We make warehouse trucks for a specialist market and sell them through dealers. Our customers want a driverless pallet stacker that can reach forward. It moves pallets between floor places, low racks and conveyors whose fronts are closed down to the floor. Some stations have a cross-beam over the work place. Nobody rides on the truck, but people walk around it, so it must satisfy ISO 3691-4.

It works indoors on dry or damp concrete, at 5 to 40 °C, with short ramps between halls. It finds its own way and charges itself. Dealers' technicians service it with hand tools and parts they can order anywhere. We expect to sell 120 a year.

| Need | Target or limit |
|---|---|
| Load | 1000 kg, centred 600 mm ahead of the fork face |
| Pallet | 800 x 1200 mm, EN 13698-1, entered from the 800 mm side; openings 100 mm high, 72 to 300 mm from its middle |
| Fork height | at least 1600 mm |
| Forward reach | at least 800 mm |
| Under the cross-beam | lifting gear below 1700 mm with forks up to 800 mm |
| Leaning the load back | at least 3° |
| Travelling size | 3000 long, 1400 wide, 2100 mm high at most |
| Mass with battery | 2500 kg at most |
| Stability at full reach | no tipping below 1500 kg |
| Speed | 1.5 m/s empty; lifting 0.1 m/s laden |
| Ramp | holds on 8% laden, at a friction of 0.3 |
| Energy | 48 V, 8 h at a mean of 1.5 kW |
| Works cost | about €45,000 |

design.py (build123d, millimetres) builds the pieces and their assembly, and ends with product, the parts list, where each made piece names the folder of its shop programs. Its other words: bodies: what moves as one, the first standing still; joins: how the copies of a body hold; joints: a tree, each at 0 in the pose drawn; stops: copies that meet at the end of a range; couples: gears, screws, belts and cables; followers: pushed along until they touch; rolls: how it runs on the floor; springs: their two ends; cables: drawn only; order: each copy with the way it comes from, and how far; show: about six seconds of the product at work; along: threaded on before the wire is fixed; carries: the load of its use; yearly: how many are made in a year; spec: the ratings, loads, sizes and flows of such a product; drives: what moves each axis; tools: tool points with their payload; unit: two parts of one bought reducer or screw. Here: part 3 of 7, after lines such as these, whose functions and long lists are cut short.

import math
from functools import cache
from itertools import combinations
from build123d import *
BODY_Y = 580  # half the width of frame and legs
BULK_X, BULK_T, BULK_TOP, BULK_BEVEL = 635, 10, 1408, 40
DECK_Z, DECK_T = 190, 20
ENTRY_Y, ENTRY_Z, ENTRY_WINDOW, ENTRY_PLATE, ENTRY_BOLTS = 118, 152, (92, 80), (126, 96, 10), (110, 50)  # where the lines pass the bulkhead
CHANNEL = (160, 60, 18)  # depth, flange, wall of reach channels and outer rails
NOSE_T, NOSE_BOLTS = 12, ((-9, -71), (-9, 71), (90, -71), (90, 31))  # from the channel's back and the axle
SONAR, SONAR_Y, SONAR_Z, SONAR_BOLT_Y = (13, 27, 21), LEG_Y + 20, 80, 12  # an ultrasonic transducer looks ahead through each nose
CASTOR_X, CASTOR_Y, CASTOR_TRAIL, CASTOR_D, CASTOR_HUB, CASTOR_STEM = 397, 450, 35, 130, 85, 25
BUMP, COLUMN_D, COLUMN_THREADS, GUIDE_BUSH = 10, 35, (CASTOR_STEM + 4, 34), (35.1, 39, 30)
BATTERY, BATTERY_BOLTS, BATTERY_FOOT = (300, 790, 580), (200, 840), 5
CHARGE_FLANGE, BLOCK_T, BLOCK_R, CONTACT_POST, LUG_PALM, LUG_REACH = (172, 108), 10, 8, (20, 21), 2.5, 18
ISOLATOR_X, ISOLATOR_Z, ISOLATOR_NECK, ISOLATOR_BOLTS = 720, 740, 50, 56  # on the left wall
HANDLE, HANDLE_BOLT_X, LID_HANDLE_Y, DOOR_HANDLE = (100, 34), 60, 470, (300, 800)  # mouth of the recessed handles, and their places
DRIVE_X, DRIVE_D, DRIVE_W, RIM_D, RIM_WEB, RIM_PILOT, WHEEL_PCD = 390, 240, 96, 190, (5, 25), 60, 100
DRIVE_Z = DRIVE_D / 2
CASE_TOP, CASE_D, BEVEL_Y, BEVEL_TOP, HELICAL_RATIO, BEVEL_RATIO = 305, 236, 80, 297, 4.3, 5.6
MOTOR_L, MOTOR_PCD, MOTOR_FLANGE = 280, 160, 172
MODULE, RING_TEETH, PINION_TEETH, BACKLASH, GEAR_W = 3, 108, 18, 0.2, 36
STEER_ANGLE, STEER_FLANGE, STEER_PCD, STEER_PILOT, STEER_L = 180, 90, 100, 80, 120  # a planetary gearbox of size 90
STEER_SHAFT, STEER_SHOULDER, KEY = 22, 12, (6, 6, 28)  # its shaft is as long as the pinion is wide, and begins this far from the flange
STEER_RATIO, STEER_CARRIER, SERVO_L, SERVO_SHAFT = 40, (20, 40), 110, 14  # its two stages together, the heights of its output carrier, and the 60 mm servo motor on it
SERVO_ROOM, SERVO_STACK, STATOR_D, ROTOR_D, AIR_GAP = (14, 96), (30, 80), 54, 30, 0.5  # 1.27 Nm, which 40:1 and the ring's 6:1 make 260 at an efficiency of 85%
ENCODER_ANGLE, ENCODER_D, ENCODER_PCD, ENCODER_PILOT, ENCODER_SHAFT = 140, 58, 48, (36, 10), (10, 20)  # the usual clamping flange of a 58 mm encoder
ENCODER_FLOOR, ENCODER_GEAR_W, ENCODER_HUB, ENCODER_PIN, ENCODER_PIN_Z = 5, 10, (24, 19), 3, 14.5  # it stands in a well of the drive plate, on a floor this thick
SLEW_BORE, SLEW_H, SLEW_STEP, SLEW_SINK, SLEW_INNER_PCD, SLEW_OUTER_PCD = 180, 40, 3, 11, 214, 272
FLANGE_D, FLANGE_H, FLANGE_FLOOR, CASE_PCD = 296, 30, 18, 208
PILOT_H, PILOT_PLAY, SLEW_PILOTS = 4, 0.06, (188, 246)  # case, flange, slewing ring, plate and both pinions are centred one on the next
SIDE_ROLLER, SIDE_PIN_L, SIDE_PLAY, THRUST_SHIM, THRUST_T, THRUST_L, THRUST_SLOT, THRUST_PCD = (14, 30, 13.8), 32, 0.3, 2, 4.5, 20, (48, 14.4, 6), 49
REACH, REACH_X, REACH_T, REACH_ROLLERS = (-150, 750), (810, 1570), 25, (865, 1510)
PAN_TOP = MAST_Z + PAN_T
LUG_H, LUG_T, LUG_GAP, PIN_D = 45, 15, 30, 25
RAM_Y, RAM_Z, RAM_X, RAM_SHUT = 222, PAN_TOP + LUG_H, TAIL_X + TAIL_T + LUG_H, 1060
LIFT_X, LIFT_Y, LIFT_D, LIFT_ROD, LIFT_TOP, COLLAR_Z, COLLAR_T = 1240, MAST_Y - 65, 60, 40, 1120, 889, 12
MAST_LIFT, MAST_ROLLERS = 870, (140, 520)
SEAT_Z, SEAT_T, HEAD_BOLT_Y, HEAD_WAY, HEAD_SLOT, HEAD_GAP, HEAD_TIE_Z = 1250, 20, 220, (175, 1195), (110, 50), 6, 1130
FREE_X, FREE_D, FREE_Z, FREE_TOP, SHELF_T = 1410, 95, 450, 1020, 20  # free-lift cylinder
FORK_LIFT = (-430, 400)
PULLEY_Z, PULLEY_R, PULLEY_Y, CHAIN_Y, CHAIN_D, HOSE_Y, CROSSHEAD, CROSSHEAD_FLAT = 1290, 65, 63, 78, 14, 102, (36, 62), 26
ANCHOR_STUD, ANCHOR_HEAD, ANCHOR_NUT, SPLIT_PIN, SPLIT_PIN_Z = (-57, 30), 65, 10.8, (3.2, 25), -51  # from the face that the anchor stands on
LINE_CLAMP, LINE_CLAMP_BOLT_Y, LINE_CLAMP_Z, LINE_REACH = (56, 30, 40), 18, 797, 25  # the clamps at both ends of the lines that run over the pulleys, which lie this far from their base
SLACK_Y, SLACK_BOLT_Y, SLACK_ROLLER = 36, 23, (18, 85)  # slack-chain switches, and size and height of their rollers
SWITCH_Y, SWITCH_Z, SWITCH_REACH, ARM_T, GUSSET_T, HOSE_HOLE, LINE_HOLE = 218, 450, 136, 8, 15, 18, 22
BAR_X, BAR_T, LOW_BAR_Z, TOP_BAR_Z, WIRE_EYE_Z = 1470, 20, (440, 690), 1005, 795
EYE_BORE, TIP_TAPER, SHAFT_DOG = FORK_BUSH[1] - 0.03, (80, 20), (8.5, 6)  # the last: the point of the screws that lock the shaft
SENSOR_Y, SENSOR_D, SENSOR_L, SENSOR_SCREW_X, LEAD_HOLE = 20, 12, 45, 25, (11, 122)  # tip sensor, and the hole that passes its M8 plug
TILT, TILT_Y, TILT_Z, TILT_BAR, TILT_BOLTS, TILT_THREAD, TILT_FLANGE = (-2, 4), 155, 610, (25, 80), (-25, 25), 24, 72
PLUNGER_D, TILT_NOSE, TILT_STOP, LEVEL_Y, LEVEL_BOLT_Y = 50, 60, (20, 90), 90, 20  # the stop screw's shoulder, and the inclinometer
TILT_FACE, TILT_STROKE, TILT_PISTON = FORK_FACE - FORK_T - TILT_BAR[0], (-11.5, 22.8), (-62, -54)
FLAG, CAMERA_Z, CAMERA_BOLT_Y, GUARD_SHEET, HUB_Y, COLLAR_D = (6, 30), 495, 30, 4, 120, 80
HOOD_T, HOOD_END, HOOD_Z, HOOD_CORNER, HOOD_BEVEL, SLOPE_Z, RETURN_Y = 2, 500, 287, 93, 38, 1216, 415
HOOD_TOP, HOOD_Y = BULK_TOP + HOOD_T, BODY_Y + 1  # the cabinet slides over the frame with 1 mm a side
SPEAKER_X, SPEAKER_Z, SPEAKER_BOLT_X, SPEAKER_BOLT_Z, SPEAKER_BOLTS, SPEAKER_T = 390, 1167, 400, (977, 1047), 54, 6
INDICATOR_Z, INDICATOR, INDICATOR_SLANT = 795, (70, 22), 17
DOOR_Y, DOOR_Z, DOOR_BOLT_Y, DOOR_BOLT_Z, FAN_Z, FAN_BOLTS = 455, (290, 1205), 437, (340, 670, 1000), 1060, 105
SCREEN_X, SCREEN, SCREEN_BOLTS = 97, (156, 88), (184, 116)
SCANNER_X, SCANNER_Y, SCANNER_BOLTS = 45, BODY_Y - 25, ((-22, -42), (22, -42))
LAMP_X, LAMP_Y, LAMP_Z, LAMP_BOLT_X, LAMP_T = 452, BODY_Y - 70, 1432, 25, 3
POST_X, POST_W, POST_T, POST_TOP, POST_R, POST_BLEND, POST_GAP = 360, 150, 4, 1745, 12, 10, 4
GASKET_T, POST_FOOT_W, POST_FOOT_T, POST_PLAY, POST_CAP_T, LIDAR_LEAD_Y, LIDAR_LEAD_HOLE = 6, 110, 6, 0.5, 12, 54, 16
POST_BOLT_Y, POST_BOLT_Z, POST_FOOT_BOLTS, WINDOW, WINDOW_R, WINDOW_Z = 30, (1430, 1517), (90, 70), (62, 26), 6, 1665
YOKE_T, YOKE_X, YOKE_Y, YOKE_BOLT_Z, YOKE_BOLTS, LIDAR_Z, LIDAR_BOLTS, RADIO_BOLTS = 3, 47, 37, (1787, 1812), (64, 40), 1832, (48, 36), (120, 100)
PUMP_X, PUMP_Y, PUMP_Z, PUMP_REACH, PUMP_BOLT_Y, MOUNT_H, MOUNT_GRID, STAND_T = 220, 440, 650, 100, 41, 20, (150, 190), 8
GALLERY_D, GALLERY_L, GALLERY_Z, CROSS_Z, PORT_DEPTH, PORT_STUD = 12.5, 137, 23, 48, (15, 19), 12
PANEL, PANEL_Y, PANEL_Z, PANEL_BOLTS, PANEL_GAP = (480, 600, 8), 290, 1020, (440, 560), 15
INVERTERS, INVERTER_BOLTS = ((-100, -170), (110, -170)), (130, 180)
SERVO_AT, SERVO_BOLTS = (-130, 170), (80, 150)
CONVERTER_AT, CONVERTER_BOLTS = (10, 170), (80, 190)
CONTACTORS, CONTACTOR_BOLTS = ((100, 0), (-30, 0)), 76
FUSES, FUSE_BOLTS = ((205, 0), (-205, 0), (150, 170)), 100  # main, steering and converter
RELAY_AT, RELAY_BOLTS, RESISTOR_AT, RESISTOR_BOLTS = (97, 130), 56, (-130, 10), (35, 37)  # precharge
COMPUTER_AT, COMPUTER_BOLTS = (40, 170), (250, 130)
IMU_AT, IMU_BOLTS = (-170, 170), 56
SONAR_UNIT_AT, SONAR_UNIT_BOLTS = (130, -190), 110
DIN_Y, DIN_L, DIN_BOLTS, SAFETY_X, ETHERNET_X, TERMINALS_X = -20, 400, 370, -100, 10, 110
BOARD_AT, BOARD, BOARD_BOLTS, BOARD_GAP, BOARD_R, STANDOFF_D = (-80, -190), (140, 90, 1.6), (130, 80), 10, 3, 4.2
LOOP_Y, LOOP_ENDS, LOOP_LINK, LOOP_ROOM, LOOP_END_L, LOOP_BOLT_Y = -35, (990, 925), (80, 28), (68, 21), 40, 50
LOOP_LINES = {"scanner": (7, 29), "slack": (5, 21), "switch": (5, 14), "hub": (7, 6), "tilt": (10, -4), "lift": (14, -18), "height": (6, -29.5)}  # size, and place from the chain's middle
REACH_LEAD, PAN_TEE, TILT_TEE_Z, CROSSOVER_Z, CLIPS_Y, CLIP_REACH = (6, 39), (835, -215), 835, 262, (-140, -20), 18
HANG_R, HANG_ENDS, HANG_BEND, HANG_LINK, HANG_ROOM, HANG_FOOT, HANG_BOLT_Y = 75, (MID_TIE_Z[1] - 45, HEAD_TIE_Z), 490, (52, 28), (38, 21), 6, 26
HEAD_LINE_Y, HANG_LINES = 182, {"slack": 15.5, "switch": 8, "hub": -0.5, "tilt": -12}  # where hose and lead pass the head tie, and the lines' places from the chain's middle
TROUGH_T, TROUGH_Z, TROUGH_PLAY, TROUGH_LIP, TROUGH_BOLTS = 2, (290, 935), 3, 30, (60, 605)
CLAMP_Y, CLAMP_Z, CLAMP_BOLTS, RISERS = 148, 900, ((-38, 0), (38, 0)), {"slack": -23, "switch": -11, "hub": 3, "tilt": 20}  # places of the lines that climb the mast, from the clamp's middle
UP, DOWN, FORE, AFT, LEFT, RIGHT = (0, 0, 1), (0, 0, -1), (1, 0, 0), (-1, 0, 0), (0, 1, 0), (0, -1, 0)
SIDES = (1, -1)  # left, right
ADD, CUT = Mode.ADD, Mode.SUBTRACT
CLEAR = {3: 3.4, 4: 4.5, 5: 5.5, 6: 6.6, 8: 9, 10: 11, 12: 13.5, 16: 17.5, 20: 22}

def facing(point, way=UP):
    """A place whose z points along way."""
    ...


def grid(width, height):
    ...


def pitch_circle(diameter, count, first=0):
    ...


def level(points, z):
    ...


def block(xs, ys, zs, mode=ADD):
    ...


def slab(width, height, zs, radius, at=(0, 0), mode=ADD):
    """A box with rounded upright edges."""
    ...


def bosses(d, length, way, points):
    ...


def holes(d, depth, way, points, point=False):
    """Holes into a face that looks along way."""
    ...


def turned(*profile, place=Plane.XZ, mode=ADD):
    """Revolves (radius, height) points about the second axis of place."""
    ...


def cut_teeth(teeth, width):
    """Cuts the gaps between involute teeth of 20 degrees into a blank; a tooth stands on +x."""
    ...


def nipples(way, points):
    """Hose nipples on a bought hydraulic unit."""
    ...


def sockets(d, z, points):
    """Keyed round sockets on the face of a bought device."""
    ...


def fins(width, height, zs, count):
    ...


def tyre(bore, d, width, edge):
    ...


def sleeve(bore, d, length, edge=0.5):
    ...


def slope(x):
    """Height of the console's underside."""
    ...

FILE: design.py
def make_valve_board():
    with BuildPart() as part:
        slab(*BOARD[:2], (0, BOARD[2]), BOARD_R)
        holes(3.2, BOARD[2], DOWN, level(grid(*BOARD_BOLTS), 0))
    return part.part


# ---------------------------------------------------------------- standard parts

HEADS = {3: (5.5, 2.5), 4: (7, 3), 5: (8.5, 4), 6: (10, 5), 8: (13, 6), 10: (16, 8), 12: (18, 10), 16: (24, 14), 20: (30, 17)}  # ISO 4762: head, key
BUTTON_HEADS = {4: 7.6, 5: 9.5, 6: 10.5, 8: 14}  # ISO 7380


@cache
def make_screw(designation):
    """A socket screw of ISO 4762, 7380, 10642 or 4026."""
    standard, size = designation.split(" M")
    d, length = map(int, size.split("x"))
    r, (head, key) = d / 2, HEADS[d]
    shank = [(0, -length), (r - 0.4, -length), (r, 0.4 - length)]
    with BuildPart() as part:
        if standard == "ISO4762":
            top = d
            turned(*shank, (r, 0), (head / 2, 0), (head / 2, 0.9 * d), (head / 2 - 0.1 * d, d), (0, d))
        elif standard == "ISO7380":
            top, key, rim = 0.55 * d, 0.6 * d, BUTTON_HEADS[d] / 2
            with BuildSketch(Plane.XZ):
                with BuildLine():
                    Polyline((0.4 * d, top), (0, top), *shank, (r, 0), (rim, 0), (rim, 0.08 * d))
                    RadiusArc((rim, 0.08 * d), (0.4 * d, top), -d)
                make_face()
            revolve(axis=Axis.Z)
        elif standard == "ISO10642":
            top, key = 0, 0.6 * d
            turned(*shank, (r, -0.62 * d), (1.12 * d, 0), (0, 0))
        else:
            top, key = 0, r
            turned(*shank, (r, 0), (0, 0))
        with BuildSketch(Plane.XY.offset(top)):
            RegularPolygon(key / 2, 6, major_radius=False)
        extrude(amount=-0.4 * d, mode=CUT)
    return part.part


def hexagon(flats, zs):
    with BuildSketch(Plane.XY.offset(zs[0])) as outline:
        RegularPolygon(flats / 2, 6, major_radius=False)
    extrude(outline.sketch, zs[1] - zs[0], dir=UP)


def make_nut(size, flats, height):
    with BuildPart() as part:
        hexagon(flats, (0, height))
        holes(size, height, DOWN, [(0, 0, 0)])
    return part.part


def make_lock_nut():
    """ISO 7040 M5."""
    with BuildPart() as part:
        hexagon(8, (0, 4.7))
        bosses(7, 6.2, UP, [(0, 0, 0)])
        holes(5, 6.2, DOWN, [(0, 0, 0)])
    return part.part


def make_washer():
    """ISO 7089 M8."""
    with BuildPart() as part:
        turned((4.2, 0), (8, 0), (8, 1.6), (4.2, 1.6))
    return part.part


def make_grommet(hole, wall, bore):
    """Its upper lip lies on z = 0."""
    r = hole / 2
    with BuildPart() as part:
        turned((bore / 2, 1.5), (r + 2, 1.5), (r + 3, 0), (r, 0), (r, -wall), (r + 1, -wall), (r - 1, -wall - 3), (bore / 2, -wall - 3))
    return part.part


def make_slot_grommet(length, width, wall):
    """Edge guard for a slot along x; its upper lip lies on z = 0."""
    with BuildPart() as part:
        for rim, zs, mode in ((3, (0, 1.5), ADD), (0, (-wall, 0), ADD), (1, (-wall - 2, -wall), ADD), (-3, (-wall - 2, 1.5), CUT)):
            with BuildSketch(Plane.XY.offset(zs[0])):
                SlotOverall(length + 2 * rim, width + 2 * rim)
            extrude(amount=zs[1] - zs[0], mode=mode)
    return part.part


def make_window_plug():
    """Shuts a window of the post; its lip lies on z = 0."""
    with BuildPart() as part:
        for rim, zs in ((2, (0, 1)), (0, (-POST_T, 0)), (1, (-POST_T - 2, -POST_T))):
            slab(WINDOW[0] + 2 * rim, WINDOW[1] + 2 * rim, zs, WINDOW_R + rim)
        slab(WINDOW[0] - 4, WINDOW[1] - 4, (-POST_T - 2, -1), WINDOW_R - 2, mode=CUT)
    return part.part


def make_bulkhead_entry():
    """Split cable entry whose inserts grip the lines."""
    with BuildPart() as part:
        slab(*ENTRY_PLATE[:2], (0, ENTRY_PLATE[2]), 6)
        for d, x in (*LOOP_LINES.values(), REACH_LEAD):
            holes(d + 0.2, ENTRY_PLATE[2], DOWN, [(x, 0, 0)])
        holes(CLEAR[5], ENTRY_PLATE[2], DOWN, level(grid(*ENTRY_BOLTS), 0))
    return part.part


def make_energy_chain_end(hand):
    """End link with its strain relief and two screw ears; the chain leaves it at x = 0. hand: -1 for the end that hangs upside down."""
    (width, height), (room, clear) = LOOP_LINK, LOOP_ROOM
    with BuildPart() as part:
        slab(LOOP_END_L, 2 * LOOP_BOLT_Y + 16, (0, 6), 5, at=(-LOOP_END_L / 2, 0))
        block((-LOOP_END_L, 0), (-width / 2, width / 2), (0, height))
        block((-LOOP_END_L + 10, 0), (-room / 2, room / 2), ((height - clear) / 2, (height + clear) / 2), CUT)
        for d, y in LOOP_LINES.values():
            holes(d + 0.2, LOOP_END_L, FORE, [(0, hand * y, height / 2)])
        holes(CLEAR[6], 6, DOWN, level(LOOP_BOLTS, 0))
    return part.part


def make_mast_chain_end():
    """End link with its strain relief, on a side foot that lies on z = 0; the chain leaves it toward -y."""
    (width, height), (room, clear), middle = HANG_LINK, HANG_ROOM, HANG_FOOT + HANG_LINK[0] / 2
    with BuildPart() as part:
        slab(2 * HANG_BOLT_Y + 16, LOOP_END_L, (0, HANG_FOOT), 5, at=(0, LOOP_END_L / 2))
        block((-height / 2, height / 2), (0, LOOP_END_L), (HANG_FOOT, HANG_FOOT + width))
        block((-clear / 2, clear / 2), (0, LOOP_END_L - 10), (middle - room / 2, middle + room / 2), CUT)
        for name, x in HANG_LINES.items():
            holes(LOOP_LINES[name][0] + 0.2, LOOP_END_L, RIGHT, [(0, 0, middle - x)])
        holes(CLEAR[8], HANG_FOOT, DOWN, level(HANG_BOLTS, 0))
    return part.part


def make_handle():
    """Screwed behind a sheet at z = 0; the fingers hook under its lip on the +y side."""
    (length, width), lip = HANDLE, 20
    with BuildPart() as part:
        slab(2 * HANDLE_BOLT_X + 16, width + lip + 6, (-10, 0), 10, at=(0, lip / 2))
        slab(length + 6, width + lip + 6, (-28, 0), 10, at=(0, lip / 2))
        slab(length, width + lip, (-25, -3), 7, at=(0, lip / 2), mode=CUT)
        slab(length, width, (-3, 0), 7, mode=CUT)
        holes(4, 10, UP, level(HANDLE_BOLTS, 0))
    return part.part


def make_spring_pin(d, length):
    """ISO 8750, as it sits in its hole."""
    return sleeve(0.5 * d, d, length, 0.08 * d)


def make_split_pin():
    """ISO 1234 along z, through a stud of 12, with its legs spread."""
    d = SPLIT_PIN[0] - 0.3
    with BuildPart() as part:
        bosses(d, 17, UP, [(0, 0, -8)])
        bosses(2 * d, d / 2, LEFT, [(0, -d / 4, 11)])
        holes(d, d, LEFT, [(0, d / 2, 11.5)])
        with BuildSketch(Plane.XZ):
            Polygon((0, -6.8), (9, -11.3), (8.3, -12.5), (0, -8.4), align=None)
            mirror(about=Plane.YZ)
        extrude(amount=d / 4, both=True)
    return part.part


def make_shaft_screw():
    """Set screw M12 x 20 with a dog point, ISO 4028; its shoulder is z = 0."""
    d, length = SHAFT_DOG
    with BuildPart() as part:
        turned((0, -length), (d / 2 - 0.5, -length), (d / 2, 0.5 - length), (d / 2, 0), (5.5, 0), (6, 0.5), (6, 20 - length), (0, 20 - length))
        with BuildSketch(Plane.XY.offset(20 - length)):
            RegularPolygon(3, 6, major_radius=False)
        extrude(amount=-5, mode=CUT)
    return part.part


def make_tilt_stop():
    """Shoulder screw to ISO 7379; the tilt bar meets its head when the forks ride up to 6 degrees."""
    r, length = TILT_STOP[0] / 2, TILT_STOP[1]
    with BuildPart() as part:
        turned((0, -22), (7, -22), (8, -21), (8, 0), (r, 0), (r, length), (15, length), (15, length + 13), (14, length + 14), (0, length + 14))
        with BuildSketch(Plane.XY.offset(length + 14)):
            RegularPolygon(5, 6, major_radius=False)
        extrude(amount=-8, mode=CUT)
    return part.part


def make_cable_lug():
    """Right-angled; its palm lies on z = 0."""
    with BuildPart() as part:
        slab(LUG_REACH + 14, 17, (0, LUG_PALM), 6, at=((LUG_REACH - 4) / 2, 0))
        bosses(10, 22, UP, [(LUG_REACH, 0, 0)])
        holes(8.4, LUG_PALM, DOWN, [(0, 0, 0)])
    return part.part


def make_slotted_shim():
    """Pushed in from the cabinet's front edge; its slot opens toward -x, and the screw passes at the origin."""
    with BuildPart() as part:
        slab(60, 30, (0, HOOD_Y - BODY_Y), 3, at=(16, 0))
        slab(40, 7, (0, HOOD_Y - BODY_Y), 3, at=(-16, 0), mode=CUT)
    return part.part


def make_clinch_nut():
    with BuildPart() as part:
        turned((3, -0.9), (4.375, -0.9), (4.375, 0), (5.5, 0), (5.5, 4), (3, 4))
    return part.part


def make_circlip(groove, d, t):
    with BuildPart() as part:
        bosses(d, t, UP, [(0, 0, 0)])
        holes(groove, t, DOWN, [(0, 0, 0)])
        block((0, d), (-1.5, 1.5), (0, t), CUT)
    return part.part


def make_key():
    with BuildPart() as part:
        with BuildSketch(Plane.YZ):
            SlotOverall(KEY[2], KEY[0], rotation=90)
        extrude(amount=KEY[1])
    return part.part


def make_ring(bore, d, width, outer):
    """Inner or outer ring of a sealed bearing, about z = 0."""
    split = bore + 0.35 * min(d - bore, 56)
    return sleeve(split + 0.2, d, width, 1) if outer else sleeve(bore, split, width, 0.5)


def make_side_pin():
    """Hardened dowel to DIN 6325, m6, about z = 0; the side roller's needles run on it."""
    with BuildPart() as part:
        Cylinder((SIDE_ROLLER[0] + 0.015) / 2, SIDE_PIN_L)
        chamfer(part.edges().filter_by(GeomType.CIRCLE), 1)
    return part.part


def make_standoff(length):
    """M8, male below and female above."""
    with BuildPart() as part:
        hexagon(13, (0, length))
        bosses(8, BULK_T - 1, DOWN, [(0, 0, 0)])
        holes(8, 11, UP, [(0, 0, length)])
    return part.part


def make_board_standoff():
    with BuildPart() as part:
        turned((1.5, 0), (2.1, 0), (2.1, BOARD_GAP + PANEL[2]), (1.5, BOARD_GAP + PANEL[2]))
    return part.part


def make_wire_eye():
    with BuildPart() as part:
        bosses(6, 10, DOWN, [(0, 0, 0)])
        hexagon(10, (0, 6))
        block((-2, 2), (-3, 3), (6, 10))
        bosses(14, 4, FORE, [(-2, 0, 15)])
        holes(6, 4, FORE, [(2, 0, 15)])
    return part.part


def make_hose_fitting():
    with BuildPart() as part:
        bosses(14, PORT_STUD, DOWN, [(0, 0, 0)])
        hexagon(19, (0, 7))
        bosses(13, 18, UP, [(0, 0, 0)])
        holes(7, 18 + PORT_STUD, UP, [(0, 0, 18)])
    return part.part


def make_hose_banjo():
    """Swivel elbow on its hollow screw; the nipple looks along +y."""
    with BuildPart() as part:
        bosses(14, PORT_STUD, DOWN, [(0, 0, 0)])
        block((-12, 12), (-12, 12), (0, 30))
        hexagon(19, (30, 37))
        nipples(LEFT, [BANJO_PORT])
        holes(7, PORT_STUD + BANJO_PORT[2] + 4, DOWN, [(0, 0, -PORT_STUD)])
        holes(7, BANJO_PORT[1] + 18, LEFT, [Vector(BANJO_PORT) + Vector(LEFT) * 18])
    return part.part


def make_hose_tee():
    """The run lies along y, and the branch looks along x. The screws pass beside the oil ways."""
    with BuildPart() as part:
        block((-12, 22), (-26, 26), (0, TEE_H))
        for point, way in TEE_PORTS:
            nipples(way, [point])
            holes(8, 18 + (Vector(point) - Vector(0, 0, TEE_H / 2)).length, way, [Vector(point) + Vector(way) * 18])
        holes(CLEAR[6], TEE_H, DOWN, level(TEE_BOLTS, 0))
    return part.part


def make_hose_clamp():
    with BuildPart() as part:
        slab(92, 30, (0, 26), 3)
        for name, y in RISERS.items():
            holes(LOOP_LINES[name][0] + 0.2, 30, LEFT, [(-y, 15, 13)])
        holes(CLEAR[6], 26, DOWN, level(CLAMP_BOLTS, 0))
    return part.part


def make_line_clamp(name):
    """Two halves that their screws draw onto the line, which lies along y; drawn as one"""
    with BuildPart() as part:
        slab(*LINE_CLAMP[:2], (0, LINE_CLAMP[2]), 4)
        holes(LOOP_LINES[name][0] + 0.2, LINE_CLAMP[1], LEFT, [(0, LINE_CLAMP[1] / 2, LINE_REACH)])
        holes(CLEAR[6], LINE_CLAMP[2], DOWN, level(LINE_CLAMP_BOLTS, 0))
    return part.part


def make_hose_clip():
    """Rubber-lined P-clip to DIN 3016; its screw is the z axis, and the hose lies along x."""
    centre = (-7.5, -CLIP_REACH, CLIP_R)
    with BuildPart() as part:
        block((-7.5, 7.5), (-CLIP_REACH, 8), (0, 2))
        bosses(2 * CLIP_R, 15, FORE, [centre])
        holes(LOOP_LINES["lift"][0] + 0.2, 15, AFT, [centre])
        holes(CLEAR[6], 2, DOWN, [(0, 0, 0)])
    return part.part


def make_chain_anchor():
    low, high = ANCHOR_STUD
    with BuildPart() as part:
        bosses(12, high - low, UP, [(0, 0, low)])
        block((-7, 7), (-9.5, 9.5), (high, ANCHOR_HEAD))
        for s in SIDES:
            block((-7, 7), (s * 2, s * 6), (48, ANCHOR_HEAD), CUT)
        bosses(5, 21, LEFT, [(0, -10.5, 57)])
        holes(SPLIT_PIN[0], 12, FORE, [(6, 0, SPLIT_PIN_Z)])
    return part.part


def make_rubber_mount():
    with BuildPart() as part:
        bosses(40, MOUNT_H, UP, [(0, 0, 0)])
        bosses(8, 15, DOWN, [(0, 0, 0)])
        holes(8, 12, UP, [(0, 0, MOUNT_H)])
    return part.part


# ---------------------------------------------------------------- bought units: running gear

def make_castor_head():
    """Its face seats the spring, and meets the deck as the castor's upper stop."""
    with BuildPart() as part:
        turned((0, CASTOR_STEM - BUMP), (8, CASTOR_STEM - BUMP), (8, -BUMP), (45, -BUMP), (45, -18), (15, -18), (15, -26), (22, -26), (22, -32), (0, -32))
    return part.part


def make_castor_swivel():
    axle = CASTOR_D / 2 - DECK_Z
    with BuildPart() as part:
        bosses(90, 22, DOWN, [(0, 0, -18.1)])
        with BuildSketch(Plane.XZ):
            Polygon((-40, -38), (-CASTOR_TRAIL - 22, axle), (-CASTOR_TRAIL + 20, axle - 9), (40, -38), align=None)
            with Locations((-CASTOR_TRAIL, axle)):
                Circle(22)
                Circle(10.05, mode=CUT)
        extrude(amount=9, both=True)
        turned((0, -18), (15.1, -18), (15.1, -25.9), (22.1, -25.9), (22.1, -32.1), (0, -32.1), mode=CUT)
    return part.part


def make_castor_hub():
    half = [(10, 9.5), (CASTOR_HUB / 2, 9.5), (CASTOR_HUB / 2, 38), (34, 38), (30, 35), (14, 35), (12, 39), (0, 39)]
    with BuildPart() as part:
        turned(*half, *[(r, -z) for r, z in half[::-1]])
    return part.part


def make_castor_tyre():
    return tyre(CASTOR_HUB, CASTOR_D, 27, 3)


def make_reducer_case():
    """Iron case of the helical-bevel wheel drive; the steering axis is z"""
    with BuildPart() as part:
        with BuildSketch(Plane.XZ.offset(-52)):
            with Locations((0, DRIVE_Z)):
                Circle(85)
                Rectangle(150, 135, align=(Align.CENTER, Align.MIN))
        extrude(amount=-88)
        fillet(part.faces().sort_by(Axis.Y)[-1].edges().filter_by(GeomType.CIRCLE), 10)
        bosses(CASE_D, CASE_TOP - 250, DOWN, [(0, 0, CASE_TOP)])
        bosses(148, BEVEL_TOP - 250, DOWN, [(0, BEVEL_Y, BEVEL_TOP)])
        turned((0, 50), (25.1, 50), (25.1, 62), (73, 62), (73, 128), (20.1, 128), (20.1, 135.2), (0, 135.2), place=Plane.XY.offset(DRIVE_Z), mode=CUT)
        holes(36, 78, UP, [(0, BEVEL_Y, 260)])
        holes(134, 22, UP, [(0, BEVEL_Y, 281)])
        holes(30.2, CASE_TOP - 259.8, UP, [(0, 0, CASE_TOP)])
        holes(10, 22, UP, level(pitch_circle(CASE_PCD, 8, 22.5), CASE_TOP))
        holes(6, 16, UP, level(pitch_circle(MOTOR_PCD, 4, 45), CASE_TOP))
    return part.part


def make_reducer_output():
    """Wheel flange, shaft and crown wheel, along z."""
    with BuildPart() as part:
        turned((0, 10), (29, 10), (RIM_PILOT / 2 - 0.03, 11), (RIM_PILOT / 2 - 0.03, RIM_WEB[1]), (62, RIM_WEB[1]), (62, 51.8), (25, 51.8), (25, 100), (45, 100), (45, 91), (67, 93), (67, 108), (32, 112), (32, 127.8), (20, 127.8), (20, 135), (0, 135))
        holes(12, 26.8, DOWN, level(pitch_circle(WHEEL_PCD, 6), RIM_WEB[1]))
    return part.part


def make_reducer_shaft():
    """Bevel pinion below, helical wheel above."""
    with BuildPart() as part:
        turned((0, 166), (10, 166), (12, 187), (12, 196), (17.9, 196), (17.9, 259.2), (64.5, 259.2), (64.5, 280.8), (0, 280.8))
    return part.part


def make_reducer_pinion():
    with BuildPart() as part:
        bosses(30, CASE_TOP - 262, UP, [(0, 0, 260)])
        holes(19, 28, UP, [(0, 0, CASE_TOP - 2)])
        block((0, 12.3), (-3, 3), (CASE_TOP - 30, CASE_TOP), CUT)
    return part.part


def make_traction_motor():
    with BuildPart() as part:
        turned((12.6, 0), (MOTOR_FLANGE / 2, 0), (MOTOR_FLANGE / 2, 12), (73, 12), (73, MOTOR_L - 4), (69, MOTOR_L), (12.6, MOTOR_L), (12.6, MOTOR_L - 25), (67, MOTOR_L - 25), (67, 25), (12.6, 25))
        block((69, 110), (-35, 35), (170, 250))
        bosses(16, 14, UP, [(92, y, 250) for y in (-22, 0, 22)])
        holes(CLEAR[6], 12, DOWN, level(pitch_circle(MOTOR_PCD, 4, 45), 0))
    return part.part


def make_traction_stator():
    with BuildPart() as part:
        turned((45, 65), (49, 65), (49, 40), (63, 40), (63, 65), (67, 65), (67, 215), (63, 215), (63, 240), (49, 240), (49, 215), (45, 215))
    return part.part

def make_traction_rotor():
    """Keyed shaft, magnets and brake disc."""
    with BuildPart() as part:
        turned((0, -28), (9.5, -28), (9.5, -2), (12.5, -2), (12.5, 25.2), (17, 25.2), (17, 65), (44, 65), (44, 215), (17, 215), (17, MOTOR_L - 25.2), (12.5, MOTOR_L - 25.2),
               (12.5, MOTOR_L + 0.3), (55, MOTOR_L + 0.3), (55, MOTOR_L + 9), (12.5, MOTOR_L + 9), (12.5, MOTOR_L + 48), (5, MOTOR_L + 48), (5, MOTOR_L + 70), (0, MOTOR_L + 70))
        block((0, 12), (-3, 3), (-26, -4))
    return part.part


def make_traction_brake():
    with BuildPart() as part:
        turned((57, 0), (65, 0), (65, 48), (63, 50), (14, 50), (14, 9.3), (57, 9.3))
        bosses(12, 12, UP, [(-48, 0, 50)])
    return part.part


def make_traction_encoder():
    with BuildPart() as part:
        turned((5.1, 0), (29, 0), (29, 28), (27, 30), (0, 30), (0, 21), (5.1, 21))
        sockets(14, 30, [(-12, 0), (12, 0)])
    return part.part


def slewing_race(gap):
    """The line between the two rings, with the row of balls as a ridge."""
    return [(119 + gap, 12 - gap), (126 + gap, 21.5), (119 + gap, 31 + gap)]


def make_slewing_inner_ring():
    """Fast to the drive plate."""
    bore, low, top, pilot = SLEW_BORE / 2, PILOT_H + 1, SLEW_H + SLEW_STEP, SLEW_PILOTS[0] / 2
    with BuildPart() as part:
        turned((bore, top + PILOT_H), (bore, low), (119, low), *slewing_race(0), (119, top), (pilot, top), (pilot, top + PILOT_H - 1), (pilot - 1, top + PILOT_H))
        holes(10, 25, UP, level(pitch_circle(SLEW_INNER_PCD, 8, 22.5), top))
    return part.part


def make_slewing_outer_ring():
    """Turns with the drive; its teeth lie close under the plate, so that the pinions sit on short shafts."""
    tips, pilot, recess = MODULE * (RING_TEETH + 2) / 2, SLEW_PILOTS[1] / 2, PILOT_H + 0.5
    with BuildPart() as part:
        turned((tips, SLEW_H), (tips, 0), (pilot + 0.5, 0), (pilot, 0.5), (pilot, recess), (119.1, recess), *slewing_race(0.1), (119.1, SLEW_H))
        cut_teeth(RING_TEETH, SLEW_H)
        with Locations(*level(pitch_circle(SLEW_OUTER_PCD, 8, 22.5), SLEW_H)):
            CounterBoreHole(CLEAR[10] / 2, 8.75, SLEW_SINK, SLEW_H)
    return part.part


def make_steering_reducer():
    r, pilot, (low, high) = STEER_FLANGE / 2 - 2, STEER_PILOT / 2, STEER_CARRIER
    with BuildPart() as part:
        slab(STEER_FLANGE, STEER_FLANGE, (0, 10), 8)
        turned((0, -10), (pilot - 1, -10), (pilot, -9), (pilot, 0), (r, 0), (r, STEER_L), (0, STEER_L))
        turned((0, -10), (17.6, -10), (17.6, low - 0.2), (30.2, low - 0.2), (30.2, high + 0.2), (0, high + 0.2), mode=CUT)
        holes(SERVO_SHAFT + 0.2, STEER_L - high, UP, [(0, 0, STEER_L)])
        holes(CLEAR[6], 10, DOWN, level(STEER_BOLTS, 0))
    return part.part


def make_steering_motor():
    with BuildPart() as part:
        slab(60, 60, (0, SERVO_L), 8)
        bosses(56, 30, UP, [(0, 0, SERVO_L)])
        sockets(16, SERVO_L + 30, [(-12, 0), (12, 0)])
        holes(STATOR_D, SERVO_ROOM[1] - SERVO_ROOM[0], UP, [(0, 0, SERVO_ROOM[1])])
        holes(SERVO_SHAFT + 0.2, SERVO_L + 0.2, DOWN, [(0, 0, 0)])
    return part.part


def make_steering_stator():
    """Laminations, and the winding heads at both ends."""
    bore, r, (low, high), head = ROTOR_D / 2 + AIR_GAP, STATOR_D / 2, SERVO_STACK, 12
    with BuildPart() as part:
        turned((bore, low), (bore + 2, low), (bore + 2, low - head), (r - 2, low - head), (r - 2, low), (r, low), (r, high), (r - 2, high), (r - 2, high + head), (bore + 2, high + head), (bore + 2, high), (bore, high))
    return part.part


def make_steering_rotor():
    """Magnets and shaft, which runs on to the output carrier as the gearbox's input; the planets between them aren't drawn"""
    r, collar, magnets, end = SERVO_SHAFT / 2, SERVO_SHAFT / 2 + 2, ROTOR_D / 2, STEER_CARRIER[1] + 0.5 - STEER_L
    (low, high), front, back = SERVO_STACK, SERVO_ROOM[0] + 0.2, SERVO_ROOM[1] - 0.2
    with BuildPart() as part:
        turned((0, end), (r, end), (r, front), (collar, front), (collar, low), (magnets, low), (magnets, high), (collar, high), (collar, back), (r, back), (r, SERVO_L), (0, SERVO_L))
    return part.part


def make_steering_shaft():
    shoulder, r, (low, high) = -STEER_SHOULDER, STEER_SHAFT / 2, STEER_CARRIER
    with BuildPart() as part:
        turned((0, STEER_END), (r - 0.5, STEER_END), (r, STEER_END + 0.5), (r, shoulder), (17.5, shoulder), (17.5, low), (30, low), (30, high), (0, high))
        with BuildSketch(Plane.YZ.offset(KEY_FLOOR)):
            with Locations((0, shoulder - GEAR_W / 2)):
                SlotOverall(KEY[2], KEY[0], rotation=90)
        extrude(amount=KEY[1], mode=CUT)
        holes(8, 19, DOWN, [(0, 0, STEER_END)])
    return part.part


def make_steering_encoder():
    r, pilot, length = ENCODER_D / 2, ENCODER_PILOT[0] / 2, ENCODER_PILOT[1]
    with BuildPart() as part:
        turned((5.1, -length), (pilot - 1, -length), (pilot, 1 - length), (pilot, 0), (r, 0), (r, 50), (0, 50), (0, 14.2), (9.2, 14.2), (9.2, 7.8), (5.1, 7.8))
        sockets(14, 50, [(0, 0)])
        holes(4, 9, DOWN, level(ENCODER_BOLTS, 0))
    return part.part


def make_encoder_shaft():
    r, end = ENCODER_SHAFT[0] / 2 - 0.01, -ENCODER_PILOT[1] - ENCODER_SHAFT[1]
    with BuildPart() as part:
        turned((0, end), (r, end), (r, 8), (9, 8), (9, 14), (0, 14))
        holes(ENCODER_PIN, ENCODER_SHAFT[0], FORE, [(ENCODER_SHAFT[0] / 2, 0, end + ENCODER_HUB[1] - ENCODER_PIN_Z)])
    return part.part


# ---------------------------------------------------------------- bought units: hydraulics

def rod_eye(d, neck):
    bosses(d, LUG_GAP - 1, LEFT, [(0, 0.5 - LUG_GAP / 2, 0)])
    block((0, neck), (0.5 - LUG_GAP / 2, LUG_GAP / 2 - 0.5), (-10, 10))
    holes(PIN_D, LUG_GAP, LEFT, [(0, LUG_GAP / 2, 0)])


def make_reach_barrel():
    """Along x from its pin; a pipe on its back feeds the rod side"""
    head = 95 + REACH[1] - REACH[0]
    with BuildPart() as part:
        turned((0, 34), (30, 34), (30, head - 30), (34, head - 30), (34, head + 30), (17.6, head + 30), (17.6, head), (25.1, head), (25.1, 55), (0, 55), place=ALONG_X)
        rod_eye(56, 36)
        for x in (*RAM_PORTS, head):
            block((x - 12, x + 12), (-12, 12), (26, 42))
        bosses(10, head - RAM_PORTS[1], FORE, [(RAM_PORTS[1], 0, 36)])
        nipples(UP, [(x, 0, 42) for x in RAM_PORTS])
    return part.part


def make_reach_rod():
    with BuildPart() as part:
        turned((0, -34), (17.5, -34), (17.5, 95 - RAM_SHUT), (25, 95 - RAM_SHUT), (25, 55 - RAM_SHUT), (0, 55 - RAM_SHUT), place=ALONG_X)
        rod_eye(52, -36)
    return part.part


def cylinder_foot(r):
    """The base of an upright cylinder: a thread for its screw, and its port toward -y."""
    block((-r, r), (-r, 3 - r), (0, 34), CUT)
    holes(14, PORT_DEPTH[0], RIGHT, [(0, 3 - r, PORT_Z)])
    holes(12, 20, DOWN, [(0, 0, 0)])


def make_lift_barrel():
    r, top, gland = LIFT_D / 2, LIFT_TOP - PAN_TOP, 65 + MAST_LIFT
    with BuildPart() as part:
        turned((0, 0), (r - 1, 0), (r, 1), (r, top - 84), (40, top - 78), (40, top - 2), (38, top), (LIFT_ROD / 2 + 0.1, top), (LIFT_ROD / 2 + 0.1, gland), (23, gland), (23, 35), (0, 35))
        cylinder_foot(r)
    return part.part


def make_lift_rod():
    """Hollow: its nipple feeds the free-lift cylinder on the left, and is a shut bleeder on the right."""
    r, top = LIFT_ROD / 2, SEAT_Z - PAN_TOP
    with BuildPart() as part:
        turned((10, 35), (22.9, 35), (22.9, 65), (r, 65), (r, top - 1), (r - 1, top), (0, top), (0, top - 40), (10, top - 40))
        nipples(RIGHT, [(0, 3 - r, HEAD_WAY[1] - PAN_TOP)])
        holes(12, 24, UP, [(0, 0, top)])
    return part.part


def make_free_barrel():
    r, top, gland = FREE_D / 2, FREE_TOP - FREE_Z, 85 + (FORK_LIFT[1] - FORK_LIFT[0]) / 2
    with BuildPart() as part:
        turned((0, 0), (r - 1, 0), (r, 1), (r, top - 3), (r - 3, top), (25.1, top), (25.1, gland), (40.1, gland), (40.1, 35), (0, 35))
        cylinder_foot(r)
    return part.part


def make_free_rod():
    piston, top = 35 - FORK_LIFT[0] / 2, PULLEY_Z - CROSSHEAD_FLAT - FREE_Z
    with BuildPart() as part:
        turned((0, piston), (40, piston), (40, piston + 50), (25, piston + 50), (25, top - 1), (24, top), (0, top))
        holes(16, 32, UP, [(0, 0, top)])
    return part.part


def make_tilt_barrel():
    """Along z, with its flange on z = 0; the burst valve sits in its port"""
    r = PLUNGER_D / 2
    with BuildPart() as part:
        slab(TILT_FLANGE + 18, TILT_FLANGE + 18, (-14, 0), 8)
        turned((0, -85), (r + 8, -85), (r + 10, -83), (r + 10, 0), (TILT_NOSE / 2, 0), (TILT_NOSE / 2, 18), (0, 18))
        bosses(24, BURST_VALVE_L, RIGHT, [TILT_PORT])
        nipples(LEFT, [TILT_PORT])
        back, front = [end + stroke for end, stroke in zip(TILT_PISTON, TILT_STROKE)]
        turned((0, back), (r + 2.1, back), (r + 2.1, front), (r + 0.1, front), (r + 0.1, 18), (0, 18), mode=CUT)
        holes(CLEAR[8], 14, UP, level(grid(TILT_FLANGE, TILT_FLANGE), 0))
    return part.part


def make_tilt_plunger():
    tip, r = TILT_FACE - BAR_X, PLUNGER_D / 2
    with BuildPart() as part:
        with BuildSketch(Plane.XZ):
            with BuildLine():
                Polyline((0, tip), (0, TILT_PISTON[0]), (r + 2, TILT_PISTON[0]), (r + 2, TILT_PISTON[1]), (r, TILT_PISTON[1]), (r, tip - 4))
                TangentArc((0, tip), (r, tip - 4), tangent=(1, 0))
            make_face()
        revolve(axis=Axis.Z)
    return part.part


def make_pump():
    """Centre block with gear pump, check and relief valves"""
    with BuildPart() as part:
        block((-65, PUMP_REACH), (-65, 65), (-35, 35))
        nipples(RIGHT, [(x, -65, 0) for x in PUMP_PORTS])
        bosses(24, 30, AFT, [(-65, 0, 0)])
        block((-35, 35), (-30, 30), (-110, -35))
        bosses(16, 270, DOWN, [(0, 0, -110)])
        holes(10, 20, FORE, [(PUMP_REACH, s * PUMP_BOLT_Y, 0) for s in SIDES])
        holes(CLEAR[8], 70, UP, level(UNIT_BOLTS, 35))
    return part.part


def make_pump_tank():
    """With all rods out the cylinders take 5.2 of its 9 litres."""
    with BuildPart() as part:
        slab(130, 130, (-47, -35), 12)
        turned((0, -35), (62, -35), (62, -55), (97, -70), (97, -388), (85, -400), (0, -400))
        bosses(36, 95, UP, [(-108, 0, -125)])  # filler neck and breather
        turned((0, -35), (58, -35), (58, -57), (94, -72), (94, -387), (84, -397), (0, -397), mode=CUT)
        holes(8, 12, UP, level(UNIT_BOLTS, -35))
    return part.part


def make_pump_motor():
    with BuildPart() as part:
        slab(130, 130, (35, 43), 12)
        turned((0, 35), (55, 35), (55, 55), (65, 55), (65, 265), (58, 280), (0, 280))
        holes(CLEAR[8], 8, UP, level(UNIT_BOLTS, 43))
        bosses(16, 14, UP, [(20, y, 280) for y in (-22, 0, 22)])
    return part.part


def make_cartridge_valve():
    with BuildPart() as part:
        turned((0, -37), (6.5, -37), (6.97, -36), (6.97, -12), (10, -12), (10, 0), (0, 0))
        hexagon(24, (0, 8))
        bosses(36, 46, UP, [(0, 0, 8)])
        sockets(14, 54, [(0, 0)])
    return part.part


def make_pressure_sensor():
    with BuildPart() as part:
        bosses(14, PORT_STUD, DOWN, [(0, 0, 0)])
        hexagon(22, (0, 9))
        bosses(21, 40, UP, [(0, 0, 0)])
        sockets(14, 40, [(0, 0)])
    return part.part


# ---------------------------------------------------------------- bought units: electrics and sensors

def make_battery():
    x, y, height = BATTERY[0] / 2, BATTERY[1] / 2, BATTERY[2]
    with BuildPart() as part:
        slab(*BATTERY[:2], (0, height - 25), 8)
        slab(2 * x + 4, 2 * y + 4, (height - 25, height), 10)
        block((20 - x, x - 20), (-y - 45, y + 45), (0, BATTERY_FOOT))
        for s in SIDES:
            block((-40, 40), (s * (y - 20), s * (y - 14)), (height, height + 45))
        holes(30, 2 * y, LEFT, [(0, y, height + 22)])
        bosses(22, 16, UP, level(BATTERY_POLES, height))
        sockets(14, height, [BATTERY_DATA])
        holes(CLEAR[10], BATTERY_FOOT, DOWN, level(grid(*BATTERY_BOLTS), 0))
    return part.part


def make_isolator():
    """Screwed behind the wall at z = 0, with its knob outside."""
    with BuildPart() as part:
        slab(ISOLATOR_BOLTS + 16, ISOLATOR_BOLTS + 16, (-45, 0), 8)
        bosses(ISOLATOR_NECK, 8, UP, [(0, 0, 0)])
        slab(12, ISOLATOR_NECK - 4, (8, 24), 5)
        bosses(16, 16, DOWN, level(ISOLATOR_POLES, -45))
        holes(5, 12, UP, level(grid(ISOLATOR_BOLTS, ISOLATOR_BOLTS), 0))
    return part.part


def flanged_box(base, case, bolts, size, foot=4):
    """A device's case on a screwed base."""
    slab(*base, (0, foot), 3)
    slab(*case[:2], (foot, case[2]), 5)
    holes(CLEAR[size], foot, DOWN, level(bolts, 0))


def make_inverter():
    with BuildPart() as part:
        flanged_box((150, 200), (144, 160, 60), grid(*INVERTER_BOLTS), 6, 8)
        bosses(16, 12, UP, level(INVERTER_STUDS.values(), 60))
        sockets(16, 60, INVERTER_PLUGS.values())
    return part.part


def make_servo_drive():
    with BuildPart() as part:
        flanged_box((100, 170), (96, 130, 45), grid(*SERVO_BOLTS), 5)
        sockets(16, 45, SERVO_PLUGS.values())
    return part.part


def make_converter():
    with BuildPart() as part:
        flanged_box((100, 210), (96, 170, 40), grid(*CONVERTER_BOLTS), 5)
        fins(90, 100, (40, 52), 8)
        sockets(16, 40, CONVERTER_PLUGS)
    return part.part


def make_contactor():
    with BuildPart() as part:
        flanged_box((90, 60), (60, 56, 75), [(s * CONTACTOR_BOLTS / 2, 0) for s in SIDES], 5)
        bosses(16, 12, UP, [(s * 17, -10, 75) for s in SIDES])
        sockets(12, 75, [(0, 16)])
    return part.part


def make_fuse_holder():
    with BuildPart() as part:
        flanged_box((36, 116), (32, 84, 25), [(0, s * FUSE_BOLTS / 2) for s in SIDES], 5)
        block((-10, 10), (-30, 30), (25, 33))
        bosses(16, 20, UP, [(0, s * 30, 25) for s in SIDES])
    return part.part


def make_precharge_relay():
    with BuildPart() as part:
        flanged_box((40, 70), (36, 42, 45), [(0, s * RELAY_BOLTS / 2) for s in SIDES], 5)
        bosses(8, 12, UP, level(RELAY_PLUGS[:2], 45))
        sockets(12, 45, RELAY_PLUGS[2:])
    return part.part


def make_precharge_resistor():
    """Its aluminium case gives its heat to the panel."""
    with BuildPart() as part:
        flanged_box((65, 48), (65, 27, 26), grid(*RESISTOR_BOLTS), 4)
        bosses(6, 10, UP, level(RESISTOR_PLUGS, 26))
    return part.part


def make_computer():
    with BuildPart() as part:
        flanged_box((270, 150), (230, 146, 55), grid(*COMPUTER_BOLTS), 5)
        with Locations((0, 18)):
            fins(220, 100, (55, 72), 16)
        sockets(16, 55, COMPUTER_PLUGS.values())
    return part.part


def make_inertial_sensor():
    with BuildPart() as part:
        flanged_box((70, 40), (40, 38, 24), [(s * IMU_BOLTS / 2, 0) for s in SIDES], 5)
        sockets(14, 24, [(0, 0)])
    return part.part


def make_din_rail():
    """35 x 7.5 to EN 60715, along x."""
    half = [(17.5, 7.5), (12.5, 7.5), (12.5, 1)]
    back = [(13.5, 0), (13.5, 6.5), (17.5, 6.5)]
    with BuildPart() as part:
        with BuildSketch(Plane.YZ):
            Polygon(*half, *[(-y, z) for y, z in half[::-1]], *[(-y, z) for y, z in back[::-1]], *back, align=None)
        extrude(amount=DIN_L / 2, both=True)
        holes(CLEAR[5], 1, DOWN, [(s * DIN_BOLTS / 2, 0, 0) for s in SIDES])
    return part.part


def din_module(width, height, depth, plugs):
    """Its foot grips the rail's lips."""
    with BuildPart() as part:
        slab(width, height, (4, depth), 3)
        block((-width, width), (-17.5, 17.5), (6.5, 7.5), CUT)
        block((-width, width), (-15, 15), (4, 7), CUT)
        sockets(12, depth, plugs)
    return part.part


def make_safety_controller():
    return din_module(146, 100, MODULE_DEPTH, SAFETY_PLUGS.values())


def make_ethernet_switch():
    return din_module(50, 110, MODULE_DEPTH, ETHERNET_PLUGS)


def make_fuse_terminals():
    return din_module(110, 80, MODULE_DEPTH, TERMINAL_PLUGS)


def make_fan():
    with BuildPart() as part:
        slab(120, 120, (0, 25), 8)
        turned((21, 0), (57, 0), (57, 25), (21, 25), mode=CUT)
        with PolarLocations(38.5, 7):
            with Locations(Pos(0, 0, 12) * Rot(35, 0, 0)):
                Box(39, 26, 2)
        for r in range(13, 58, 7):  # finger guard
            turned((r, 25), (r + 2, 25), (r + 2, 27), (r, 27))
        with PolarLocations(0, 2, 0, 180):
            with Locations((0, 0, 26)):
                Box(116, 3, 2)
        holes(4, 12, DOWN, level(grid(FAN_BOLTS, FAN_BOLTS), 0))
    return part.part


def make_wire_sensor():
    """The wire leaves along z."""
    with BuildPart() as part:
        slab(70, 92, (0, 4), 4, at=(-60, 0))
        slab(76, 56, (4, 80), 12, at=(-58, 0))
        block((-22, 6), (-7, 7), (50, 72))
        bosses(10, 8, UP, [(0, 0, 72)])
        sockets(14, 80, [(-70, 0)])
        holes(CLEAR[5], 4, DOWN, level(WIRE_FEET, 0))
    return part.part


def make_proximity_switch():
    with BuildPart() as part:
        block((SWITCH_REACH - 52, SWITCH_REACH), (-13, 13), (0, 16))
        bosses(10, 10, AFT, [(SWITCH_REACH - 52, 0, 8)])
        holes(CLEAR[5], 16, DOWN, [(x, 0, 0) for x in SWITCH_BOLTS])
    return part.part


def make_slack_switch():
    """A taut chain holds its roller back; a slack one lets the lever spring forward, which opens the contacts."""
    (d, z), y = SLACK_ROLLER, CHAIN_Y - SLACK_Y
    x = -(d + CHAIN_D) / 2
    with BuildPart() as part:
        flanged_box((26, 60), (26, 26, 58), SLACK_BOLTS, 4)
        with BuildSketch(Plane.XZ.offset(-13)):
            SlotArc(Edge.make_line((0, 45), (x, z)), 10)
        extrude(amount=4, dir=LEFT)
        bosses(6, y - 13, LEFT, [(x, 13, z)])
        bosses(d, 14, LEFT, [(x, y - 7, z)])
        sockets(10, 58, SLACK_PLUGS)
    return part.part


def make_leg_sensor():
    """Screwed behind the nose at z = 0; its face lies 1 mm inside the nose's."""
    width, height, depth = SONAR
    with BuildPart() as part:
        slab(width, height, (NOSE_T - 1 - depth, NOSE_T - 1), 3)
        slab(2 * SONAR_BOLT_Y + 9, 14, (-3, 0), 3)
        holes(9, 0.5, UP, [(0, 0, NOSE_T - 1)])
        bosses(6, 4, LEFT, [SONAR_LEAD])
        holes(CLEAR[3], 3, UP, level(SONAR_BOLTS, 0))
    return part.part


def make_leg_sensor_unit():
    with BuildPart() as part:
        flanged_box((124, 80), (96, 76, 36), [(s * SONAR_UNIT_BOLTS / 2, 0) for s in SIDES], 5)
        sockets(14, 36, SONAR_PLUGS.values())
    return part.part


def make_tip_sensor():
    """Plugged onto its lead in front of the tip, and pushed in up to the shoulder of its hole."""
    r = SENSOR_D / 2 - 0.05
    with BuildPart() as part:
        turned((0, -3), (4, -3), (4, -1), (r, -1), (r, -SENSOR_L), (0, -SENSOR_L))
    return part.part


def make_inclinometer():
    with BuildPart() as part:
        slab(2 * LEVEL_BOLT_Y + 20, 36, (0, 24), 4)
        bosses(13, 12, RIGHT, [(0, -18, 12)])
        holes(5, 13, DOWN, [(s * LEVEL_BOLT_Y, 0, 0) for s in SIDES])
    return part.part


def make_pallet_camera():
    with BuildPart() as part:
        slab(96, 44, (0, 48), 8)
        holes(18, 3, UP, [(x, 0, 48) for x in (-28, 0, 28)])
        bosses(14, 10, LEFT, [(0, 22, 24)])
        holes(5, 13, DOWN, [(s * CAMERA_BOLT_Y, 0, 0) for s in SIDES])
    return part.part


def make_sensor_hub():
    with BuildPart() as part:
        flanged_box((120, 36), (92, 34, 22), [(s * HUB_BOLT_Y, 0) for s in SIDES], 5)
        bosses(13, 12, LEFT, [(x, 17, 12) for x in HUB_PLUGS.values()])
    return part.part


def make_safety_scanner():
    """Screwed on at z = 0; its window, 32 to 66 from that face, looks 135 degrees to each side of +y."""
    with BuildPart() as part:
        turned((0, 0), (36, 0), (36, -30), (35, -32), (30, -66), (33, -67), (33, -74), (31, -76), (0, -76))
        slab(62, 70, (-30, 0), 6, at=(0, -35))
        bosses(14, 12, RIGHT, [SCANNER_PLUG])
        holes(5, 12, UP, level(SCANNER_BOLTS, 0))
    return part.part


def make_lidar():
    with BuildPart() as part:
        slab(66, 66, (0, 26), 9)
        turned((0, 26), (32, 26), (29, 38), (24, 46), (0, 46))
        bosses(13, 7, LEFT, [(0, 33, 17)])
        bosses(10, 8, FORE, [(33, 0, 17)])  # capped service socket
        holes(3, 7, DOWN, level(grid(*LIDAR_BOLTS), 0))
    return part.part


def make_lidar_dome():
    with BuildPart() as part:
        Sphere(22, arc_size1=0, align=(Align.CENTER, Align.CENTER, Align.MIN))
    return part.part


def make_radio():
    with BuildPart() as part:
        slab(136, 136, (-95, 0), 12)
        block((-11, 11), (LIDAR_LEAD_Y - 11, 68), (-95, 0), CUT)
        bosses(14, 10, DOWN, [(s * 35, 0, -95) for s in SIDES])
        holes(5, 12, UP, level(grid(*RADIO_BOLTS), 0))
    return part.part


def make_antenna():
    with BuildPart() as part:
        turned((0, -26), (4, -26), (4, -18), (11, -18), (11, 0), (20, 0), (20, 8), (14, 14), (12, 80), (8, 85), (0, 85))
    return part.part


def make_side_lamp():
    """Its two studs pass its bracket at the origin; it shines toward +y."""
    with BuildPart() as part:
        with BuildSketch(Plane.XZ) as outline:
            with Locations((0, -19)):
                Rectangle(102, 94)
            fillet(outline.vertices().group_by(Axis.Y)[0], 32)
            fillet(outline.vertices().group_by(Axis.Y)[-1], 10)
        extrude(amount=-26)
        chamfer(part.faces().sort_by(Axis.Y)[-1].edges(), 3)
        bosses(58, 5, LEFT, [(0, 26, -14)])
        holes(48, 3, LEFT, [(0, 31, -14)])
        bosses(10, 10, RIGHT, [(0, 0, 0)])
        bosses(5, 12, RIGHT, [(s * LAMP_BOLT_X, 0, 0) for s in SIDES])
    return part.part


def make_indicator():
    with BuildPart() as part:
        slab(INDICATOR[0] + 14, INDICATOR[1] + 12, (-8, 0), 5)
        slab(*INDICATOR, (0, 4), 4)
        bosses(10, 8, DOWN, [(0, 0, -8)])
    return part.part


def make_speaker():
    with BuildPart() as part:
        slab(66, 66, (0, 3), 5)
        turned((0, 3), (30, 3), (19, 18), (19, 32), (0, 32))
        turned((0, 0), (27, 0), (8, 14), (0, 10), mode=CUT)
        holes(CLEAR[4], 3, DOWN, level(grid(SPEAKER_BOLTS, SPEAKER_BOLTS), 0))
    return part.part


def panel_button(*head):
    """A 22 mm operator to EN 60947-5-1."""
    with BuildPart() as part:
        turned((0, -50), (10, -50), (10, -18), (11, -18), (11, 0), *head)
    return part.part


def make_stop_button():
    return panel_button((21, 0), (21, 24), (13, 26), (13, 30), (20, 30), (20, 42), (15, 46), (0, 47))


def make_key_switch():
    with BuildPart() as part:
        add(panel_button((16, 0), (16, 12), (13, 16), (13, 22), (0, 22)))
        block((-2, 2), (-13, 13), (22, 38))
    return part.part


def make_reset_button():
    return panel_button((15, 0), (15, 18), (12, 20), (12, 25), (0, 26))


def make_touch_panel():
    with BuildPart() as part:
        slab(200, 132, (-HOOD_T - 32, -HOOD_T), 6)
        slab(SCREEN[0] - 1, SCREEN[1] - 1, (-HOOD_T, 0), 3)
        bosses(16, 10, DOWN, [(0, 0, -HOOD_T - 32)])
        holes(4, 10, UP, level(grid(*SCREEN_BOLTS), -HOOD_T))
    return part.part


# ---------------------------------------------------------------- places

def on(place, x, y, z=0):
    """A point of a placed piece, in the product's frame."""
    return tuple((place * Pos(x, y, z)).position)


def console(x, y):
    return Location(Plane((x, y, slope(x) + HOOD_T * math.sqrt(2)), RIGHT, (-1, 0, 1)))


def outward(s, x, y, z):
    """On the left (s = 1) or right side, looking out."""
    return facing((x, s * y, z), (0, s, 0))


def paired(s, x, y, z):
    """As built on the left, turned half round on the right."""
    return Pos(x, s * y, z) * Rot(0, 0, 90 - 90 * s)


def around(centre, points):
    return [(centre[0] + x, centre[1] + y) for x, y in points]


def over(places, points, z=0):
    """Places at points of other places."""
    return [place * Pos(x, y, z) for place in places for x, y in points]


FLIP, CENTRE = Rot(180, 0, 0), [(0, 0)]
ALONG_X = Plane(origin=(0, 0, 0), x_dir=LEFT, z_dir=DOWN)
WIRE_FEET, SWITCH_BOLTS, HUB_BOLT_Y, PORT_Z = [(-85, -38), (-85, 38)], (SWITCH_REACH - 42, SWITCH_REACH - 22), 53, 18
TEE_H, TEE_BOLTS = LOOP_LINK[1], [(13, s * 18) for s in SIDES]
TEE_PORTS, BANJO_PORT = [*[((0, s * 26, TEE_H / 2), (0, s, 0)) for s in SIDES], ((22, 0, TEE_H / 2), FORE)], (0, 12, 20)
LOOP_BOLTS, HANDLE_BOLTS = [(-LOOP_END_L / 2, s * LOOP_BOLT_Y) for s in SIDES], [(s * HANDLE_BOLT_X, 0) for s in SIDES]
RAIL_CAP_BOLTS = [(s * (CHANNEL[0] / 2 - 12), 12) for s in SIDES]
THRUST_BOLTS, STEER_BOLTS, ENCODER_BOLTS = pitch_circle(THRUST_PCD, 2), pitch_circle(STEER_PCD, 4, 45), pitch_circle(ENCODER_PCD, 3, ENCODER_ANGLE)
STEER_END, KEY_FLOOR, ENCODER_WELL = 0.5 - STEER_SHOULDER - GEAR_W, STEER_SHAFT / 2 - 3.5, ENCODER_D + 2
HANG_BOLTS, TROUGH_SCREWS = [(s * HANG_BOLT_Y, LOOP_END_L / 2) for s in SIDES], around((0, sum(TROUGH_Z) / 2), grid(*TROUGH_BOLTS))
